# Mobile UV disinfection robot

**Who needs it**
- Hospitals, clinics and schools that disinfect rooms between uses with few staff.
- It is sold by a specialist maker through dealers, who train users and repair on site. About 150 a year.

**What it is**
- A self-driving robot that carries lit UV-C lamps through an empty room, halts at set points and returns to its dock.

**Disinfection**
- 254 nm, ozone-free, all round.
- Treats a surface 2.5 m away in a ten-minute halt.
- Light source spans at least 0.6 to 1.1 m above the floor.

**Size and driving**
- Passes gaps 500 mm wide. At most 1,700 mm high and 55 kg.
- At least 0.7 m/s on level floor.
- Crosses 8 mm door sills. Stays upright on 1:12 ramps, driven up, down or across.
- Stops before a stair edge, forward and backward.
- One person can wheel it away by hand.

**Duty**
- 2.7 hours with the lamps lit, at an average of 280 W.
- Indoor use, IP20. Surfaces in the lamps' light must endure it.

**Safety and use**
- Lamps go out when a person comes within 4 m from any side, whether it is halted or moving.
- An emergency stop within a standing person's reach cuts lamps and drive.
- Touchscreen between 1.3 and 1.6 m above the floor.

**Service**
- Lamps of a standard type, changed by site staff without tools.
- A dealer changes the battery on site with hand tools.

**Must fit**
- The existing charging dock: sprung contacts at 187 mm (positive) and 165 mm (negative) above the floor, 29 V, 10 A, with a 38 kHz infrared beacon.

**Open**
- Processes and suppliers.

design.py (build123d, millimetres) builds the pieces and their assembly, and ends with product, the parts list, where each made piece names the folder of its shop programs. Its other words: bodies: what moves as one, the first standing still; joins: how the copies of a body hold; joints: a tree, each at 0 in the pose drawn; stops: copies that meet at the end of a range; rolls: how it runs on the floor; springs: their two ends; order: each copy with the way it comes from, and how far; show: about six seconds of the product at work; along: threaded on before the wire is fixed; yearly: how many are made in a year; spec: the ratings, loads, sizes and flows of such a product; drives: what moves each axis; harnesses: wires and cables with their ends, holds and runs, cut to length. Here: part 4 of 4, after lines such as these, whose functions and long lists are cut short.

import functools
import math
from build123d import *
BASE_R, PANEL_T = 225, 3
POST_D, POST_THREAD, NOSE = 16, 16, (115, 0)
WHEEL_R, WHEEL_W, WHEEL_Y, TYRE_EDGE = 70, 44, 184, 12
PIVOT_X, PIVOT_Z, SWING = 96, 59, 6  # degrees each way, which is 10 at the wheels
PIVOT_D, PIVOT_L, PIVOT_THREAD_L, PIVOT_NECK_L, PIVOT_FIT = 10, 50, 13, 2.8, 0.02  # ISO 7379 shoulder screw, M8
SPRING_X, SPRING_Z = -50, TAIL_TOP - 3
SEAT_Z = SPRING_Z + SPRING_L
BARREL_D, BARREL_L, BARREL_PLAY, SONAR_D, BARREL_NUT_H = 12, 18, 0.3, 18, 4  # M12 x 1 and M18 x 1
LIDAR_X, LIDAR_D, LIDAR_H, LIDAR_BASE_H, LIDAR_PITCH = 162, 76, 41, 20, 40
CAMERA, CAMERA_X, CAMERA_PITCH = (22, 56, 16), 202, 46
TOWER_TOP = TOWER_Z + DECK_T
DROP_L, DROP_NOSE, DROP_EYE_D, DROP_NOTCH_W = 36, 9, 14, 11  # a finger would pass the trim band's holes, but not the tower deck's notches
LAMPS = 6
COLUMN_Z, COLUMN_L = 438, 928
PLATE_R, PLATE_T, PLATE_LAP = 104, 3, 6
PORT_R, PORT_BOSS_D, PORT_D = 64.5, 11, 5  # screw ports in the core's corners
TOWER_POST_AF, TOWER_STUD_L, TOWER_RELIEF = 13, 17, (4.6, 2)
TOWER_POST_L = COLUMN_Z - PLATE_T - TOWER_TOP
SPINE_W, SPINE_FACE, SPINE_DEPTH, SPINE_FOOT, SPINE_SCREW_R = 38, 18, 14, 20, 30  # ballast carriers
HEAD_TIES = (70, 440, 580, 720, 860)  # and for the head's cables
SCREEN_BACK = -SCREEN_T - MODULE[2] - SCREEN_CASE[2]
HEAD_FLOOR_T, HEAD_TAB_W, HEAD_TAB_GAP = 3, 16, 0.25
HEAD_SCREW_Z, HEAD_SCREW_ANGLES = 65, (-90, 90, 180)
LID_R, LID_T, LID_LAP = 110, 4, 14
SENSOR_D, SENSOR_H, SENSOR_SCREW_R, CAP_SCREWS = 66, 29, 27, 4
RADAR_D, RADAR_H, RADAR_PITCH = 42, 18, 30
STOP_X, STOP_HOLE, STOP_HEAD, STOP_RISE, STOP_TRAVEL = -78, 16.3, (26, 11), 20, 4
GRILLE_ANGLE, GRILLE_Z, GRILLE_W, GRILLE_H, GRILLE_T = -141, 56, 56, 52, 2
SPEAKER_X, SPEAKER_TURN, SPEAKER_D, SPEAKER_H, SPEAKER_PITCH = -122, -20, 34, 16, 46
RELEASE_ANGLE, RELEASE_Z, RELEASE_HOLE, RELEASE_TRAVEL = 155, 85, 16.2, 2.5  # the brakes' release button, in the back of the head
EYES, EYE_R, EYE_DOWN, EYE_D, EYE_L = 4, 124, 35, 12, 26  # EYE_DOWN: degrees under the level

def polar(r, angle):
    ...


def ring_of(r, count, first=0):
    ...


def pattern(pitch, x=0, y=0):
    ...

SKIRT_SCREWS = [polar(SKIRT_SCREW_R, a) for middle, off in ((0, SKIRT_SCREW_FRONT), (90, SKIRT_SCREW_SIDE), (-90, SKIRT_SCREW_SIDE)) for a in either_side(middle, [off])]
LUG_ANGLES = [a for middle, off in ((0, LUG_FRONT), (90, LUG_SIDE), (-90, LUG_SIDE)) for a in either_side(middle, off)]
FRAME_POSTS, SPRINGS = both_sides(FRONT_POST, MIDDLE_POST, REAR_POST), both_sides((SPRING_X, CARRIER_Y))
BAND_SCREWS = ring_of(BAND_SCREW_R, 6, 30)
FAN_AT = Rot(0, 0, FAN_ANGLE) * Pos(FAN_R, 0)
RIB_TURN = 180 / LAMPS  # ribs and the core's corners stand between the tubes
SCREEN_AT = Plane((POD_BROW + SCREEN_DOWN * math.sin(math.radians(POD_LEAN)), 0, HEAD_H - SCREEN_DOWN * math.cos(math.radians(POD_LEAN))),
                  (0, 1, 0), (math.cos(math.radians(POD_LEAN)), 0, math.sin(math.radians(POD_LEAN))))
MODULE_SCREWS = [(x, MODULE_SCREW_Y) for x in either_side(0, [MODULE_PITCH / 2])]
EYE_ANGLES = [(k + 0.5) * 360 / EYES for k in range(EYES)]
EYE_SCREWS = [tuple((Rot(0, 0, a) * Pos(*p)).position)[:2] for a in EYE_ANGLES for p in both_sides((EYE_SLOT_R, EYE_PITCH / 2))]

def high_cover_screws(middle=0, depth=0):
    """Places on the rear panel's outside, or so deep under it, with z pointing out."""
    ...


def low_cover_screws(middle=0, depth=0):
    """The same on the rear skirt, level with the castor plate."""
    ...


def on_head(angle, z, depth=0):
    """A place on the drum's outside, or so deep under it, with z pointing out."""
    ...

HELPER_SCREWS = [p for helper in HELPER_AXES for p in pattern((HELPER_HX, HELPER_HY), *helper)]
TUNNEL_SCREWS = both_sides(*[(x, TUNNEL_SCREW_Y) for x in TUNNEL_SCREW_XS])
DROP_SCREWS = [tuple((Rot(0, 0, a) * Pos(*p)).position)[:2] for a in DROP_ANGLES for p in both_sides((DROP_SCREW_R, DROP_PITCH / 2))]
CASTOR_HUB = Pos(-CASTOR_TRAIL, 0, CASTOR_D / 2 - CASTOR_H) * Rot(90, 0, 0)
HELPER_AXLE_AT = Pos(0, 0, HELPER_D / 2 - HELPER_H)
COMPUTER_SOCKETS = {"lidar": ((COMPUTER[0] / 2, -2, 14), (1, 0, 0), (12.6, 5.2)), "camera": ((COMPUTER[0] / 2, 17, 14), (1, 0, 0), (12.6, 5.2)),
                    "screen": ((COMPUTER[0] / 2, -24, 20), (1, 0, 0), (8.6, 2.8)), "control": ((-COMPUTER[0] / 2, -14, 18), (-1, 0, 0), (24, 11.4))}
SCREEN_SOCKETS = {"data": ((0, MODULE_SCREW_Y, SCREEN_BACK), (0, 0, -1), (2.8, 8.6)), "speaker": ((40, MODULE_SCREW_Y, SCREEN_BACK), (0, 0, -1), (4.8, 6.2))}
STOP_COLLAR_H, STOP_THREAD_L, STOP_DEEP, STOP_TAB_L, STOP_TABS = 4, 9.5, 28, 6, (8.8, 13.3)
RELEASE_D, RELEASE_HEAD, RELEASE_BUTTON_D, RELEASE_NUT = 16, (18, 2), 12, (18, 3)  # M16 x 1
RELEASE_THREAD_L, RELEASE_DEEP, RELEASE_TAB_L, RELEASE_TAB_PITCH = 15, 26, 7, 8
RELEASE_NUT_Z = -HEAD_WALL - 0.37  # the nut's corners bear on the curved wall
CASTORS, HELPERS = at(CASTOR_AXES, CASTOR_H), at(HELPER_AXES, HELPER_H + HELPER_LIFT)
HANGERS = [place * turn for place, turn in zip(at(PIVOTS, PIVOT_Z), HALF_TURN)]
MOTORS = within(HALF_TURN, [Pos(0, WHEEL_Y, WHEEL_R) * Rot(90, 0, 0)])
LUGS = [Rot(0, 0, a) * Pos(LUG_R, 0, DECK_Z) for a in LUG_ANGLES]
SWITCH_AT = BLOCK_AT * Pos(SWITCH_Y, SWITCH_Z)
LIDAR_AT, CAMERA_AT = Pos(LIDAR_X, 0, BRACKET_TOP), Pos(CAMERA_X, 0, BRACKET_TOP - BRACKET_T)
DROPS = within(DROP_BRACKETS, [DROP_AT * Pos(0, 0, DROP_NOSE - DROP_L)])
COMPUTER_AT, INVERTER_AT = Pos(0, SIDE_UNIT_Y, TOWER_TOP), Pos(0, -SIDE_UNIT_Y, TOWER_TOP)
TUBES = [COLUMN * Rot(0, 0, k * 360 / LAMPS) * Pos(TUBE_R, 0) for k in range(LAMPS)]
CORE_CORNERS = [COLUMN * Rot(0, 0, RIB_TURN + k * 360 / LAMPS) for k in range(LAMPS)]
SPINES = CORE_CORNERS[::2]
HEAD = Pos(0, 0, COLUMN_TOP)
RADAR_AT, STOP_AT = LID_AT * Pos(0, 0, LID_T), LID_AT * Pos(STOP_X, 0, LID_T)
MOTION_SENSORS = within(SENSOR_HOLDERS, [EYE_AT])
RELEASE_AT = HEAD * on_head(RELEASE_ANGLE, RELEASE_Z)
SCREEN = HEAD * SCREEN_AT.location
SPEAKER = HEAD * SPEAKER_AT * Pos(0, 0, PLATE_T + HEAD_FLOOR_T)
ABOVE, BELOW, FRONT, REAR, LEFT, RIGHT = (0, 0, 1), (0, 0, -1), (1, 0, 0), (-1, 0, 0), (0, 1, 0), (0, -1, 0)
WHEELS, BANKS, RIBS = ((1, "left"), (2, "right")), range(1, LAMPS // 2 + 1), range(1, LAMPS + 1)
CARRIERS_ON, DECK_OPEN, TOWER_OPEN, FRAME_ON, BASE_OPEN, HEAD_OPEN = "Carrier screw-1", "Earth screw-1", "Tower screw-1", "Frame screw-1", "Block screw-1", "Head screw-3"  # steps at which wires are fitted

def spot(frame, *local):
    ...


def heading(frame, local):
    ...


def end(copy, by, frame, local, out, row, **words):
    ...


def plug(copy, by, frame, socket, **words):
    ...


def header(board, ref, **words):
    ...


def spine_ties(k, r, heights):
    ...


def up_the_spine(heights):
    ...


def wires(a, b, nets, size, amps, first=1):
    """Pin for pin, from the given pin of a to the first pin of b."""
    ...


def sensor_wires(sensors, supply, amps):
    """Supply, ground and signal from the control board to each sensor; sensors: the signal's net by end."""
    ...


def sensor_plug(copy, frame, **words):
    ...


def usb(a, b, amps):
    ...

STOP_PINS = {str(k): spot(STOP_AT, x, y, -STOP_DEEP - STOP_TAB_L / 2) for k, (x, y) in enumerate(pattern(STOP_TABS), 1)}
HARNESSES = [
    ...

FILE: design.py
    {"name": "Head", "after": "Ballast screw-5",
     "ends": {"control": header("Control", "J4", after=TOWER_OPEN), "presence": sensor_plug("Presence sensor-1", RADAR_AT),
              "stop": end("Stop contacts-1", "spade 2.8", STOP_AT, (0, 0, -STOP_DEEP - STOP_TAB_L / 2), BELOW, LEFT, pins=STOP_PINS),
              "release": end("Release body-1", "spade 2.8", RELEASE_AT, (0, 0, -RELEASE_DEEP - RELEASE_TAB_L / 2), BELOW, LEFT, pitch=RELEASE_TAB_PITCH, after=HEAD_OPEN)},
     "holds": {**spine_ties(3, SPINE_FACE - 3, HEAD_TIES), "fork": {"at": spot(HEAD, -5, -3, 25), "along": ABOVE}},
     "runs": [{"via": ["control", 320, [-130, -25, 340], [-50, 0, 360], [-3, -4, COLUMN_Z - 15], [-2, -4, COLUMN_Z + 8], *up_the_spine(HEAD_TIES), 97, spot(HEAD, -2, -4, 0), "fork"], "cover": "ties"},
              ["fork", 175, spot(HEAD, 15, -45, 80), "presence"], ["fork", 180, spot(HEAD, -25, -35, 75), spot(HEAD, -62, -25, 55), "stop"], ["fork", 170, "release"]],
     "wires": wires("control", "presence", "GUARD GND PRESENCE", "AWG24", 0.05) + wires("control", "stop", "+24V STOP_A +24V STOP_B", "AWG24", 0.02, 4)
     + wires("control", "release", "RELEASE GND", "AWG24", 0.02, 8)},
    {"name": "Motion sensors", "after": "Ballast screw-3",
     "ends": {"control": header("Control", "J9", after=TOWER_OPEN), **{f"sensor {k}": sensor_plug(f"Motion sensor-{k}", place) for k, place in enumerate(MOTION_SENSORS, 1)}},
     "holds": {**spine_ties(2, SPINE_FACE - 3, HEAD_TIES), "fork": {"at": spot(HEAD, -4, 5, 30), "along": ABOVE}},
     "runs": [{"via": ["control", 320, [-130, 10, 350], [-50, 12, 372], [-3, 4, COLUMN_Z - 15], [-3, 4, COLUMN_Z + 8], *up_the_spine(HEAD_TIES), 101, spot(HEAD, -3, 4, 0), "fork"], "cover": "ties"},
              *[["fork", 130, spot(HEAD, *polar(45, a), 52), f"sensor {k}"] for k, a in enumerate(EYE_ANGLES, 1)]],
     "wires": sensor_wires({f"sensor {k}": f"MOTION{k}" for k in range(1, EYES + 1)}, "GUARD", 0.01)},
    {"name": "Screen", "after": "Ballast screw-1",
     "ends": {"computer": plug("Computer-1", "USB-C", COMPUTER_AT, COMPUTER_SOCKETS["screen"], after=TOWER_OPEN), "screen": plug("Touchscreen-1", "USB-C", SCREEN, SCREEN_SOCKETS["data"], after=HEAD_OPEN)},
     "holds": spine_ties(1, SPINE_FACE - 2.2, HEAD_TIES),
     "runs": [["computer", 330, [102, 100, 315], [42, 52, 345], [4, 2, COLUMN_Z - 25], [4, 2, COLUMN_Z + 8], *up_the_spine(HEAD_TIES), 260, spot(HEAD, 4, 2, 0), spot(HEAD, 40, 0, 65), spot(HEAD, 105, 0, 42), "screen"]],
     "cables": [usb("computer", "screen", 1.2)]},
    {"name": "Speaker", "after": "Speaker screw-1",
     "ends": {"speaker": end("Speaker-1", "lead", SPEAKER, (0, 0, SPEAKER_H), ABOVE, FRONT), "screen": plug("Touchscreen-1", "JST PH 2", SCREEN, SCREEN_SOCKETS["speaker"], after=HEAD_OPEN)},
     "holds": {"tape": {"by": "tape", "on": "Head floor-1", "at": spot(HEAD, 20, 116, PLATE_T + HEAD_FLOOR_T + 1.2), "along": FRONT}},
     "runs": [{"via": ["speaker", 165, spot(HEAD, -78, 88, 42), "tape", 175, spot(HEAD, 88, 76, 40), "screen"], "cover": "twisted"}], "wires": wires("speaker", "screen", "SPK+ SPK-", "AWG26", 0.5)},
]

# ---------------------------------------------------------------- product

def made(material, finish, *pieces, **words):
    return {p: {"folder": p.lower().replace(" ", "_"), "material": material, "finish": finish, **words} for p in pieces}


def standard(size, *pieces, **words):
    return {p: {"bought": size, **words} for p in pieces}


def unit(name, *parts, **words):
    """The pieces of a bought unit, each as (piece, material, finish, grams) and its threads."""
    return {p: {"bought": name, "material": material, "finish": finish, "grams": grams, **({"threads": threads} if threads else {}), **words} for p, material, finish, grams, *threads in parts}


def m3_holes(points, z, depth):
    return [{"male": False, "d": 3, "pitch": 0.5, "from": [x, y, z], "to": [x, y, z + depth]} for x, y in points]


def fine_thread(male, d, length):
    return {"male": male, "d": d, "pitch": 1, "from": [0, 0, 0], "to": [0, 0, length]}


def some(piece, *numbers):
    return [f"{piece}-{k}" for k in numbers]


def every(piece, count, first=1):
    return some(piece, *range(first, first + count))


def parts(k, *pieces):
    return [f"{p}-{k}" for p in pieces]


def put(names, way=None, travel=30, **words):
    return {"put": [names] if isinstance(names, str) else names, **({"from": list(way), "travel": travel} if way else {}), **words}


def group(name, *steps):
    return {"group": name, "steps": list(steps)}


def joined(names, other, how):
    return [[name, other, how] for name in names]


def radial(angle):
    return [*polar(1, angle), 0]


def hinge(name, on, place, axis, **words):
    return {"name": name, "type": "hinge", "on": on, "moves": name, "at": list(place.position), "axis": list(axis), **words}


CASTOR_NAMES = tuple(enumerate(("front left castor", "front right castor", "rear left castor", "rear right castor"), 1))
HELPER_NAMES = ((1, "front helper wheel"), (2, "rear helper wheel"))
SHELLS = (("front shell", "Front panel-1", "Front skirt-1", 0, (1, 2, 3, 4)), ("left shell", "Side panel-1", "Side skirt-1", 90, (5, 6)),
          ("right shell", "Side panel-2", "Side skirt-2", -90, (7, 8)), ("rear shell", "Rear panel-1", "Rear skirt-1", 180, ()))  # with heading and lugs
INWARD = {1: RIGHT, 2: LEFT}
SCREEN_OUT = SCREEN_AT.z_dir


def motor_fixed(k):
    return parts(k, "Motor axle", "Motor boot", "Motor stator", "Motor winding", "Motor encoder", "Brake magnet") + every("Bearing inner ring", 2, 2 * k - 1)


def motor_turning(k):
    return parts(k, "Motor shell", "Motor cover", "Motor magnets", "Brake disc", "Tyre") + every("Bearing outer ring", 2, 2 * k - 1)


product = {
    "name": "UV-C disinfection robot",
    "yearly": 150,
    "pieces": {
        **made("mild steel S235", "black paint", "Floor plate", "Castor plate"),
        **made("mild steel S235", "zinc steel", "Axle cap", "Helper block"),
        **made("steel DC01", "zinc steel", "Battery tunnel", "Screen clamp"),
        **made("aluminium 6061-T6", "aluminium", "Frame spacer", "Frame post", "Wheel carrier", "Pivot block", "Spring post"),
        **made("aluminium 6061-T6", "black anodised aluminium", "Slot post", "Sensor deck", "Tower deck"),
        **made("aluminium 5052-H32", "black anodised aluminium", "Sensor bracket", "Neck ring"),
        **made("aluminium 5052-H32", "white paint", "Reflector rib", "Lamp plate", "Head floor"),
        **made("aluminium 5052-H32", "aluminium", "Ballast carrier", "Drop bracket"),
        **made("aluminium 6063-T6", "white paint", "Column core", threads=[{"male": False, "d": 6, "pitch": 1, "from": [x, y, z], "to": [x, y, z + depth]}
                                                                           for x, y in ring_of(PORT_R, LAMPS, RIB_TURN) for z, depth in ((0, POST_THREAD), (COLUMN_L, -POST_THREAD))]),
        **made("free-cutting steel 11SMnPb30", "zinc steel", "Tower post",
               threads=[{"male": True, "d": 6, "pitch": 1, "from": [0, 0, TOWER_POST_L + TOWER_STUD_L], "to": [0, 0, TOWER_POST_L + TOWER_RELIEF[1]]}]),
        **made("spring steel", "blackened steel", "Spring"),
        **made("rubber NBR", "black rubber", "Buffer"),
        **made("silicone", "white plastic", "Cushion"),
        **made("foam", "black rubber", "Battery pad"),
        **made("brass C260", "nickel", "Charging contact"),
        **made("ASA", "white plastic", "Front panel", "Rear panel", "Side panel", "Shell lug", "Head lid"),
        **made("ASA", "white paint", "Dome", "Head shell"),
        **made("ASA", "#6b6b6e plastic", "Vent grille"),
        **made("ABS", "#a9abb0 paint", "Front skirt", "Rear skirt", "Side skirt", "Trim band"),
        **made("ABS", "black plastic", "Slot liner", "Window frame"),
        **made("acrylic", "#141418 plastic", "Window"),
        **made("PA12", "white paint", "Head chin", "Sensor cap", "Sensor holder"),
        **made("PA12", "black plastic", "Contact block"),
        **made("stainless steel 430", "stainless steel", "Collar"),
        **made("FR4", "green", "Power board", "Control board", "Relay board"),
        **unit("brushless hub motor 5.5 inch, 24 V 150 W, direct drive, two 6003-2RS bearings, Hall sensors, encoder of 4096 counts, and spring-applied brake 3.2 N m, 24 V 7 W",
               ("Motor axle", "steel", "steel", 140), ("Motor boot", "rubber", "black rubber", 4), ("Motor stator", "steel", "dark grey steel", 640), ("Motor winding", "copper", "copper", 290),
               ("Motor encoder", "FR4", "green plastic", 8), ("Motor magnets", "steel", "nickel", 330), ("Motor shell", "aluminium", "#9a9ca2 paint", 250),
               ("Motor cover", "aluminium", "#9a9ca2 paint", 130), ("Tyre", "polyurethane", "#85878c plastic", 280), ("Bearing inner ring", "steel", "steel", 12), ("Bearing outer ring", "steel", "steel", 27),
               ("Brake magnet", "steel", "zinc steel", 350), ("Brake disc", "steel", "dark grey steel", 40)),
        **unit("swivel castor, top plate 60 x 60, 63.5 x 24 polyurethane, 60 kg",
               ("Castor top", "zinc steel", "zinc steel", 100), ("Castor fork", "zinc steel", "zinc steel", 120), ("Castor wheel", "polyurethane", "white plastic", 70)),
        **unit("fixed castor, rubber 50 x 18, plate 60 x 60, 40 kg", ("Helper bracket", "zinc steel", "zinc steel", 101), ("Helper wheel", "rubber", "black rubber", 36)),
        **unit("LiFePO4 battery pack 25.6 V 30 Ah, with handle, protection board, thermistor and 30 A terminal fuse", ("Battery", "ABS", "#1f6fc4 plastic", 7000)),
        **unit("dual servo driver for hub motors, 24 V, 2 x 15 A, RS485", ("Wheel driver", "aluminium", "black paint", 450)),
        **unit("sine inverter 24 V to 230 V 300 W, isolated, with overload and heat cut-out", ("Inverter", "aluminium", "aluminium", 800)),
        **unit("fanless navigation computer, 9 to 36 V 15 W, with RS485, an open-collector output and Wi-Fi aerial", ("Computer", "aluminium", "dark grey paint", 520), ("Aerial", "ABS", "black plastic", 10)),
        **unit("360 degree lidar scanner with its motor, 25 m, USB 5 V 2 W",
               ("Lidar base", "ABS", "black plastic", 120, *m3_holes(pattern((LIDAR_PITCH, LIDAR_PITCH)), 0, 6)), ("Lidar head", "ABS", "black plastic", 70)),
        **unit("infrared depth camera, USB 5 V 1.5 W", ("Depth camera", "aluminium", "black paint", 45, *m3_holes(ring_of(CAMERA_PITCH / 2, 2, 90), 0, -6))),
        **unit("time-of-flight laser sensor M12, class 1, range 1 m, 10 to 30 V, open collector that conducts while it sees the floor", ("Drop sensor", "brass", "black plastic", 16, fine_thread(True, BARREL_D, DROP_L))),
        **unit("ultrasonic distance sensor M18, 30 mm to 2 m, 70 degrees, 3.3 V, pulse output",
               ("Sonar", "ABS", "black plastic", 10, fine_thread(True, SONAR_D, BARREL_L)), ("Sonar nut", "pa6", "black plastic", 1.2, fine_thread(False, SONAR_D, BARREL_NUT_H))),
        **unit("infrared receiver M12 for a dock's beacon, 38 kHz, 3.3 V", ("Dock receiver", "ABS", "black plastic", 3, fine_thread(True, BARREL_D, BARREL_L))),
        **unit("DC panel socket 5.5 x 2.5, M12, 36 V 5 A", ("Charging socket", "brass", "nickel", 9, fine_thread(True, BARREL_D, BARREL_L))),
        **unit("panel nut M12 x 1, 17 across flats", *[(nut, "brass", "nickel", 4, fine_thread(False, BARREL_D, BARREL_NUT_H)) for nut in ("Drop nut", "Block nut")]),
        **unit("passive infrared motion sensor in a 12 mm metal barrel, flat lens, 110 degrees, 8 m, hold time 2 s, 12 V, open collector that conducts while the room is clear", ("Motion sensor", "aluminium", "white paint", 4)),
        **unit("radar presence sensor, 360 degrees, 5 m, hold time 2 s, 12 V, open collector that conducts while the room is clear", ("Presence sensor", "ABS", "white plastic", 25, *m3_holes(ring_of(RADAR_PITCH / 2, 2, 90), 0, 6))),
        **unit("7 inch touchscreen, TFT 164.9 x 100 x 5.7 with its driver, USB-C 5 V 4 W, with speaker output",
               ("Touchscreen", "ABS", "#0c0c14 plastic", 200, *m3_holes(MODULE_SCREWS, SCREEN_BACK, 6)), ("Display", "glass", "#3a66e8 plastic", 50)),
        **unit("boxed loudspeaker 34 mm, 8 ohm 2 W", ("Speaker", "ABS", "black plastic", 22)),
        **unit("electronic ballast 230 V, 2 x 30 W T8, warm start, with leads", ("Ballast", "steel", "white paint", 230)),

        **unit("G13 push-through lamp holder with rotor, UV-stable, 2 A 500 V", ("Lamp holder", "PBT", "white plastic", 12)),
        **unit("UV-C germicidal lamp T8 G13 30 W, 254 nm, ozone-free, in a shrunk-on FEP sleeve of 0.25 mm", ("Tube glass", "glass", "clear", 164), ("Tube cap", "aluminium", "aluminium", 7)),
        **unit("brushless fan motor with impeller, frame 60 x 15, 12 V 1.5 W, 28 m3/h", ("Fan frame", "PBT", "black plastic", 24), ("Fan rotor", "PBT", "dark grey plastic", 17)),
        **unit("emergency stop button 16 mm, 26 mm head, twist release, 2 NC",
               ("Stop body", "pa6", "light grey plastic", 5, {"male": True, "d": 16, "pitch": 1, "from": [0, 0, -STOP_THREAD_L], "to": [0, 0, -0.5]}), ("Stop head", "pa6", "red plastic", 6),
               ("Stop nut", "pa6", "grey plastic", 1.5, {"male": False, "d": 16, "pitch": 1, "from": [0, 0, -LID_T - 4], "to": [0, 0, -LID_T]}), ("Stop contacts", "pa6", "grey plastic", 5)),
        **unit("snap-in power switch with rocker, on-off, 10 A at 28 V DC", ("Switch body", "pa6", "black plastic", 4), ("Switch rocker", "pc", "black plastic", 1.6)),
        **unit("panel push button 16 mm, momentary, flush, 1 NO, 3 A",
               ("Release body", "stainless steel 304", "stainless steel", 13.7, fine_thread(True, RELEASE_D, -RELEASE_THREAD_L)), ("Release button", "stainless steel 304", "stainless steel", 2.3),
               ("Release nut", "brass", "nickel", 2.4, {"male": False, "d": RELEASE_D, "pitch": 1, "from": [0, 0, RELEASE_NUT_Z], "to": [0, 0, RELEASE_NUT_Z - RELEASE_NUT[1]]})),
        **unit("flanged plain bush 10 x 12 x 10, flange 18, plastic", ("Bush", "filled pa6 with solid lubricant", "dark grey plastic", 0.7)),
        **unit("shoulder screw 10 x 50, M8, ISO 7379, 12.9",
               ("Pivot screw", "alloy steel 12.9", "blackened steel", 45, {"male": True, "d": 8, "pitch": 1.25, "from": [0, 0, -PIVOT_NECK_L], "to": [0, 0, -PIVOT_THREAD_L]})),
        **unit("nylon snap-in grommet, hole 12, panel 3", ("Lead grommet", "pa6", "white plastic", 0.4), flexible=True),
        **unit("nylon snap-in grommet, hole 20, panel 3", ("Centre grommet", "pa6", "white plastic", 0.7), flexible=True),
        **unit("nylon snap-in grommet, hole 30, panel 5", ("Deck grommet", "pa6", "black plastic", 1.2), flexible=True),
        # Screws in metal threads have a dry patch of thread lock; those of the earth are locked by serrated ring terminals
        **standard("ISO7380 M3x6", "Driver screw", "Board screw", "Lidar screw", "Camera screw", "Screen screw", "Bracket screw", "Holder screw"),
        **standard("ISO7380 M3x8", "Speaker screw", "Sensor screw", "Drop screw"),
        **standard("ISO7380 M3x16", "Chin screw", finish="stainless steel"),
        **standard("ISO7380 M4x5", "Ballast screw"),
        **standard("ISO7380 M4x6", "Earth screw"),
        **standard("ISO7380 M4x8", "Tunnel screw", "Skirt screw", "Band screw", "Unit screw"),
        **standard("ISO7380 M4x10", "Head screw", "Cover screw", finish="stainless steel"),
        **standard("ISO7380 M4x10", "Rib screw", "Carrier screw", "Block screw"),
        **standard("ISO7380 M4x12", "Lug screw", finish="blackened steel"),
        **standard("ISO7380 M4x20", "Fan screw"),
        **standard("ISO7380 M6x10", "Castor screw"),
        **standard("ISO7380 M6x16", "Slot screw", "Tower screw", "Core screw"),
        **standard("ISO7380 M6x20", "Post screw", "Helper screw"),
        **standard("ISO7380 M6x25", "Axle screw"),
        **standard("ISO7380 M6x50", "Nose screw"),
        **standard("ISO7380 M6x60", "Frame screw"),
        **standard("ISO10642 M3x6", "Dome screw", finish="stainless steel"),
        **standard("ISO10642 M3x8", "Lid screw", finish="stainless steel"),
        **standard("ISO10642 M6x16", "Deck screw"),
        **standard("ISO10642 M6x20", "Hanger screw"),
        **standard("TAPPING 2.9x13", "Cap screw"),
        **standard("ISO4032 M4", "Contact nut", "Earth nut"),
        **standard("STUD M4x16", "Contact stud", "Earth stud"),
        **standard("CLINCH M4", "Carrier nut", "Ballast nut", "Rib nut", "Head nut", "Tunnel nut"),
        **standard("STANDOFF M3x12", "Shelf standoff", "Deck standoff", "Wall standoff"),
        **standard("STANDOFF M3x14", "Bracket standoff"),
        **standard("INSERT M4x6", "Lug insert", "Block insert"),
        **standard("INSERT M3x3", "Lid insert"),
        **standard("MAGNET 6x2", "Magnet"),
    },
    "bodies": {
        "base": ["Floor plate-1"],
        **{f"{side} arm": parts(k, "Wheel carrier", "Axle cap") + every("Bush", 2, 2 * k - 1) + every("Axle screw", 2, 2 * k - 1) + motor_fixed(k) for k, side in WHEELS},
        **{f"{side} wheel": motor_turning(k) for k, side in WHEELS},
        **{f"{name} swivel": some("Castor fork", k) for k, name in CASTOR_NAMES},
        **{f"{name} wheel": some("Castor wheel", k) for k, name in CASTOR_NAMES},
        **{name: some("Helper wheel", k) for k, name in HELPER_NAMES},
        "lidar": ["Lidar head-1"], "fan": ["Fan rotor-1"], "stop button": ["Stop head-1"], "power switch": ["Switch rocker-1"], "release button": ["Release button-1"],
    },
    "joins": [
        *joined(every("Shelf standoff", 4), "Castor plate-1", "press"),
        *joined(every("Wall standoff", 4) + every("Tunnel nut", 4), "Battery tunnel-1", "press"),
        *[j for k in (1, 2) for j in joined(every("Bush", 2, 2 * k - 1), f"Wheel carrier-{k}", "press")],
        *[j for k in (1, 2) for j in joined(every("Contact stud", 2, 2 * k - 1), f"Charging contact-{k}", "press")],
        *joined(every("Buffer", 2), "Floor plate-1", "glue"), *[[f"Buffer-{k + 2}", f"Spring post-{k}", "glue"] for k in (1, 2)],
        ["Battery pad-1", "Battery tunnel-1", "glue"], ["Switch body-1", "Contact block-1", "snap"],
        *joined(every("Block insert", 2), "Contact block-1", "press"),  # knurled, and melted in with a hot tip
        *[[*parts(k, "Motion sensor", "Sensor holder"), "glue"] for k in range(1, EYES + 1)],
        *[j for k, deck in ((1, "Sensor deck-1"), (2, "Tower deck-1")) for j in joined(every("Deck grommet", 2, 2 * k - 1), deck, "snap")],
        *[j for k in (1, 2) for j in joined([*every("Lead grommet", 3, 3 * k - 2), f"Centre grommet-{k}"], f"Lamp plate-{k}", "snap")],
        *joined(every("Bracket standoff", 4), "Sensor deck-1", "press"),
        *joined(every("Deck standoff", 8), "Tower deck-1", "press"),
        *[j for _, panel, skirt_copy, _, lugs in SHELLS for j in joined([skirt_copy, *some("Shell lug", *lugs)], panel, "glue")],
        *[[f"Lug insert-{k}", f"Shell lug-{k}", "press"] for k in range(1, len(LUGS) + 1)],  # knurled, and melted in with a hot tip
        ["Window frame-1", "Front panel-1", "glue"], ["Window-1", "Window frame-1", "glue"],
        *joined(every("Magnet", LAMPS), "Dome-1", "glue"), *[["Collar-1", magnet, "magnet"] for magnet in every("Magnet", LAMPS)],
        *[j for k in BANKS for j in joined(some("Carrier nut", k, k + 3) + some("Ballast nut", 2 * k - 1, 2 * k), f"Ballast carrier-{k}", "press")],
        *[j for k in RIBS for j in joined(some("Rib nut", k, k + LAMPS), f"Reflector rib-{k}", "press")],
        ["Earth stud-1", "Lamp plate-1", "press"], *joined(every("Head nut", len(HEAD_SCREW_ANGLES)), "Head floor-1", "press"),
        *joined(every("Lamp holder", LAMPS), "Lamp plate-1", "snap"), *joined(every("Lamp holder", LAMPS, LAMPS + 1), "Lamp plate-2", "snap"),
        *joined(["Head chin-1", "Vent grille-1", "Touchscreen-1"], "Head shell-1", "glue"),
        *joined(every("Lid insert", 4), "Head shell-1", "press"),  # knurled, and melted in with a hot tip
    ],
    "joints": [
        *[hinge(f"{side} suspension", "base", HANGERS[k - 1], LEFT, moves=f"{side} arm", range=[-SWING, SWING]) for k, side in WHEELS],  # a wheel drops only where the floor falls away
        *[hinge(f"{side} wheel", f"{side} arm", MOTORS[k - 1], LEFT) for k, side in WHEELS],
        *[hinge(f"{name} swivel", "base", CASTORS[k - 1], ABOVE) for k, name in CASTOR_NAMES],
        *[hinge(f"{name} wheel", f"{name} swivel", CASTORS[k - 1] * CASTOR_HUB, LEFT) for k, name in CASTOR_NAMES],
        *[hinge(name, "base", HELPERS[k - 1] * HELPER_AXLE_AT, LEFT) for k, name in HELPER_NAMES],
        hinge("lidar", "base", LIDAR_AT * Pos(0, 0, LIDAR_BASE_H), ABOVE),
        hinge("fan", "base", Pos(0, 0, TOWER_TOP) * FAN_AT, ABOVE),
        hinge("power switch", "base", SWITCH_AT, LEFT, range=[0, 20]),
        {"name": "stop button", "type": "slide", "on": "base", "moves": "stop button", "at": list(STOP_AT.position), "axis": BELOW, "range": [0, STOP_TRAVEL]},  # it latches, and a twist frees it
        {"name": "release button", "type": "slide", "on": "base", "moves": "release button", "at": list(RELEASE_AT.position), "axis": heading(RELEASE_AT, BELOW), "range": [0, RELEASE_TRAVEL]},
    ],
    "stops": [{"joint": f"{side} suspension", "at": way * SWING, "between": [f"Wheel carrier-{k}", f"Buffer-{k + row}"]} for k, side in WHEELS for way, row in ((-1, 0), (1, 2))],
    "springs": [{"copy": f"Spring-{k}", "from": ["base", [*SPRINGS[k - 1], SEAT_Z]], "to": [f"{side} arm", [*SPRINGS[k - 1], SPRING_Z]]} for k, side in WHEELS],
    "drives": [
        *[{"joint": f"{side} wheel", "by": parts(k, "Motor stator", "Motor magnets"), "rated": 4.7, "peak": 7, "speed": round(math.degrees(800 / WHEEL_R)), "brake": True} for k, side in WHEELS],  # 0.8 m/s
        {"joint": "lidar", "by": ["Lidar base-1", "Lidar head-1"], "rated": 0.01, "peak": 0.02, "speed": 3600},
        {"joint": "fan", "by": ["Fan frame-1", "Fan rotor-1"], "rated": 0.002, "peak": 0.004, "speed": 25200},
    ],
    # It also steers, and turns on the spot, by the difference of its wheels' speeds
    "rolls": {"along": FRONT, "wheels": [[f"{side} wheel", f"Tyre-{k}"] for k, side in WHEELS] + [[f"{name} wheel", f"Castor wheel-{k}"] for k, name in CASTOR_NAMES]},
    "harnesses": HARNESSES,
    "order": [
        # The two arms, each in its fork; the pivot screw goes in from the inboard side
        *[group(f"{side} drive", put(f"Wheel carrier-{k}"), put(f"Bush-{2 * k - 1}", LEFT), put(f"Bush-{2 * k}", RIGHT), put(f"Pivot block-{k}", ABOVE, 50), put(f"Pivot screw-{k}", INWARD[k], 70),
                put(motor_fixed(k) + motor_turning(k), BELOW, 110), put(f"Axle cap-{k}", BELOW, 70), put(every("Axle screw", 2, 2 * k - 1), BELOW, 90)) for k, side in WHEELS],
        # Chassis, on a stand
        group("tunnel", put("Battery tunnel-1"), put(every("Wall standoff", 4), LEFT), put(every("Tunnel nut", 4), FRONT, 5), put("Battery pad-1", REAR)),
        group("floor", put("Floor plate-1"), put(every("Buffer", 2), ABOVE)),
        put("Castor plate-1"), put(every("Shelf standoff", 4), BELOW),
        *[step for k, _ in CASTOR_NAMES for step in (put(parts(k, "Castor top", "Castor fork", "Castor wheel"), BELOW), put(every("Castor screw", 4, 4 * k - 3), BELOW, 25))],
        put(every("Helper block", 2), BELOW, 90), *[put(parts(k, "Helper bracket", "Helper wheel"), BELOW, 90) for k, _ in HELPER_NAMES], put(every("Helper screw", len(HELPER_SCREWS)), BELOW, 100),
        put("@tunnel", ABOVE), put(every("Tunnel screw", len(TUNNEL_SCREWS)), ABOVE, 150), put("Power board-1", RIGHT, 90), put(every("Board screw", 4), RIGHT, 90),
        put("Wheel driver-1", ABOVE, 150), put(every("Driver screw", 4), ABOVE, 150),
        *[step for k, side in WHEELS for step in (put(f"@{side} drive", BELOW, 150), put(every("Hanger screw", 4, 4 * k - 3), ABOVE, 150))],
        put(every("Frame spacer", 5), BELOW, 90), put("@floor", BELOW, 60), put("Nose screw-1", BELOW, 100),
        # Tower
        *[group(f"bank {k}", put(f"Ballast carrier-{k}"), put(f"Carrier nut-{k}", ABOVE, 10), put(f"Carrier nut-{k + 3}", BELOW, 10),
                put(every("Ballast nut", 2, 2 * k - 1), -SPINES[k - 1].x_axis.direction), put(f"Ballast-{k}", SPINES[k - 1].x_axis.direction),
                put(every("Ballast screw", 2, 2 * k - 1), SPINES[k - 1].x_axis.direction, 40)) for k in BANKS],
        *[group(f"rib {k}", put(f"Reflector rib-{k}"), put(f"Rib nut-{k}", ABOVE, 10), put(f"Rib nut-{k + LAMPS}", BELOW, 10)) for k in RIBS],
        *[group(name, put(f"Lamp plate-{k}"), put(every("Lamp holder", LAMPS, LAMPS * (k - 1) + 1), way), put([*every("Lead grommet", 3, 3 * k - 2), f"Centre grommet-{k}"], way))
          for k, name, way in ((1, "lower plate", ABOVE), (2, "upper plate", BELOW))],
        group("column", put("@lower plate"), put("Earth stud-1", ABOVE), put("Earth nut-1", BELOW),
              *[put(f"@bank {k}", ABOVE) for k in BANKS], put(every("Carrier screw", 3), BELOW), put("Column core-1", ABOVE, COLUMN_L + 10),
              put(every("Tower post", LAMPS), BELOW, 40), *[put(f"@rib {k}", CORE_CORNERS[k - 1].x_axis.direction, 60) for k in RIBS], put("Neck ring-1", BELOW, 170), put(every("Rib screw", LAMPS), BELOW, 170),
              put(every("Cushion", LAMPS + len(BANKS)), ABOVE), put("@upper plate", ABOVE), put(every("Core screw", 3), ABOVE),
              put(every("Carrier screw", 3, 4) + every("Rib screw", LAMPS, LAMPS + 1), ABOVE)),
        *[group(f"drop sensor {k}", put(f"Drop sensor-{k}"), *[put(piece, place.z_axis.direction) for piece in (f"Drop nut-{2 * k - 1}", f"Drop bracket-{k}", f"Drop nut-{2 * k}")])
          for k, place in enumerate(DROPS, 1)],
        group("sensors", put("Sensor bracket-1"), put(["Lidar base-1", "Lidar head-1"], ABOVE), put(every("Lidar screw", 4), BELOW),
              put("Depth camera-1", BELOW), put(every("Camera screw", 2), ABOVE, 50)),
        group("sensor deck", put("Sensor deck-1"), put(every("Deck grommet", 2), ABOVE), put(every("Bracket standoff", 4), ABOVE), put("@sensors", BELOW, 50), put(every("Bracket screw", 4), BELOW),
              put(every("Frame post", len(FRAME_POSTS)) + every("Spring post", 2), BELOW), put(every("Deck screw", 8), ABOVE, 50), put(every("Buffer", 2, 3), BELOW), put("Slot liner-1", ABOVE, 50)),
        group("tower", put("Tower deck-1"), put(every("Deck standoff", 8), BELOW), put(every("Deck grommet", 2, 3), ABOVE), put("Trim band-1", BELOW), put(every("Band screw", len(BAND_SCREWS)), BELOW),
              put(every("Slot post", 4), BELOW), put(every("Slot screw", 4, 5), ABOVE),
              *[put(f"@drop sensor {k}", ABOVE) for k in range(1, len(DROPS) + 1)], put(every("Drop screw", len(DROP_SCREWS)), BELOW),
              put(["Relay board-1", "Control board-1"], ABOVE), put(every("Board screw", 8, 5), ABOVE), put(["Computer-1", "Aerial-1"], ABOVE), put("Inverter-1", ABOVE),
              put(every("Unit screw", 8), ABOVE, 60), put(["Fan frame-1", "Fan rotor-1"], ABOVE), put(every("Fan screw", 4), ABOVE), put(every("Earth screw", 2), ABOVE, 70),
              put("@column", ABOVE), put(every("Tower screw", LAMPS), BELOW), put("Earth nut-2", BELOW),
              put("@sensor deck", BELOW, 50), put(every("Slot screw", 4), BELOW, 170)),
        # The tower's weight closes the springs as it is let down
        put(every("Spring", 2), ABOVE, 160), put("@tower", ABOVE, 150), put(every("Post screw", 2), BELOW, 110), put(every("Frame screw", 4), BELOW, 110),
        # Battery: it slides in from the rear, as it is changed
        put("Battery-1", REAR, 260),
        *[group(f"contact {k}", put(f"Charging contact-{k}"), put(every("Contact stud", 2, 2 * k - 1), REAR)) for k in (1, 2)],
        group("charging block", put("Contact block-1"), *[put(f"Block insert-{k}", place.z_axis.direction) for k, place in enumerate(high_cover_screws(180), 1)],
              put(["Sonar-1", "Charging socket-1", *every("Dock receiver", 2)], REAR), put(["Sonar nut-1", *every("Block nut", 3)], FRONT, 60),
              put("@contact 1", REAR), put("@contact 2", REAR), put(every("Contact nut", 4), FRONT, 60), put(every("Contact nut", 2, 5), FRONT, 60), put(["Switch body-1", "Switch rocker-1"], REAR)),
        put("@charging block", REAR, 60), put(every("Block screw", 4), REAR, 70),
        # Lower shell
        *[step for name, panel, skirt_copy, angle, lugs in SHELLS for step in (
            *[group(f"lug {k}", put(f"Shell lug-{k}"), put(f"Lug insert-{k}", ABOVE)) for k in lugs],
            group(name, put(panel), put(skirt_copy, radial(angle + 180)), *[put(f"@lug {k}", radial(LUG_ANGLES[k - 1] + 180)) for k in lugs],
                  *([] if angle else [put("Window frame-1", REAR), put("Window-1", FRONT)])),
            put(f"@{name}", radial(angle), 150))],
        put(every("Skirt screw", len(SKIRT_SCREWS)), BELOW, 60), put(every("Lug screw", len(LUGS)), ABOVE, 70),
        *[put(f"Cover screw-{k}", place.z_axis.direction) for k, place in enumerate(high_cover_screws(180) + low_cover_screws(180), 1)],
        group("dome", put("Dome-1"), put(every("Magnet", LAMPS), ABOVE)), put("@dome", ABOVE, 1200), put(every("Dome screw", LAMPS), ABOVE), put("Collar-1", ABOVE, 1000),
        # Head
        *[group(f"eye {k}", put(f"Sensor holder-{k}"), put(f"Motion sensor-{k}", place.z_axis.direction, 40)) for k, place in enumerate(MOTION_SENSORS, 1)],
        group("head floor", put("Head floor-1"), *[put(f"Head nut-{k}", -on_head(a, HEAD_SCREW_Z).z_axis.direction) for k, a in enumerate(HEAD_SCREW_ANGLES, 1)],
              *[put(f"@eye {k}", ABOVE) for k in range(1, EYES + 1)], put(every("Holder screw", len(EYE_SCREWS)), ABOVE)),
        put("@head floor", ABOVE), put(every("Core screw", 3, 4), ABOVE, 90), put("Speaker-1", ABOVE, 90), put(every("Speaker screw", 2), ABOVE, 90),
        group("head", put("Head shell-1"), put("Head chin-1", BELOW, 50), put("Vent grille-1", radial(GRILLE_ANGLE)), put(every("Lid insert", 4), ABOVE),
              put(["Touchscreen-1", "Display-1"], SCREEN_OUT), put(every("Screen clamp", 2), path=[list(-8 * SCREEN_OUT), [-30, 0, 0]]), put(every("Screen screw", 2), -SCREEN_OUT),
              put(every("Chin screw", 2), -SCREEN_AT.y_dir), put(["Release body-1", "Release button-1"], RELEASE_AT.z_axis.direction, 40), put("Release nut-1", -RELEASE_AT.z_axis.direction, 40)),
        put("@head", ABOVE, 100), *[put(f"Head screw-{k}", on_head(a, HEAD_SCREW_Z).z_axis.direction) for k, a in enumerate(HEAD_SCREW_ANGLES, 1)],
        group("lid", put("Head lid-1"), put("Presence sensor-1", ABOVE), put(every("Sensor screw", 2), BELOW), put("Sensor cap-1", ABOVE), put(every("Cap screw", CAP_SCREWS), BELOW),
              put(["Stop body-1", "Stop head-1"], ABOVE, 50), put("Stop nut-1", BELOW), put("Stop contacts-1", BELOW)),
        put("@lid", ABOVE, 45), put(every("Lid screw", 4), ABOVE, 50),
        # Tubes: in from the side, then a quarter turn; the holders' rotors turn with them, and their contact springs hold the pins
        *[put([f"Tube glass-{k}", *some("Tube cap", k, k + LAMPS)], place.x_axis.direction, 60, turn={"at": list(place.position), "axis": ABOVE, "angle": 90}) for k, place in enumerate(TUBES, 1)],
    ],
    "show": [
        {"move": {"lidar": 720, "fan": 1440}, "seconds": 0.6, "steady": True},
        {"light": True, "move": {"lidar": 1440, "fan": 2880}, "seconds": 0.6, "steady": True},
        {"move": {"roll": 700, "lidar": 3240, "fan": 6480}, "seconds": 1.6},
        {"move": {"left suspension": SWING, "roll": 740, "lidar": 3480, "fan": 6960}, "seconds": 0.3},
        {"move": {"left suspension": 0, "right suspension": SWING, "roll": 780, "lidar": 3720, "fan": 7440}, "seconds": 0.3},
        {"move": {"right suspension": 0, "roll": 820, "lidar": 3960, "fan": 7920}, "seconds": 0.3},
        {"move": {**{f"{name} swivel": 180 for _, name in CASTOR_NAMES}, "roll": 760, "lidar": 4680, "fan": 9360}, "seconds": 0.8},
        {"move": {"roll": 560, "lidar": 6480, "fan": 12960}, "seconds": 1.6},
    ],
    "spec": {"grams": 47000, "size": [2 * BASE_R, 2 * BASE_R, 1536], "volts": 25.6, "watts": 280, "run_hours": 2.7, "ip": 20},
}
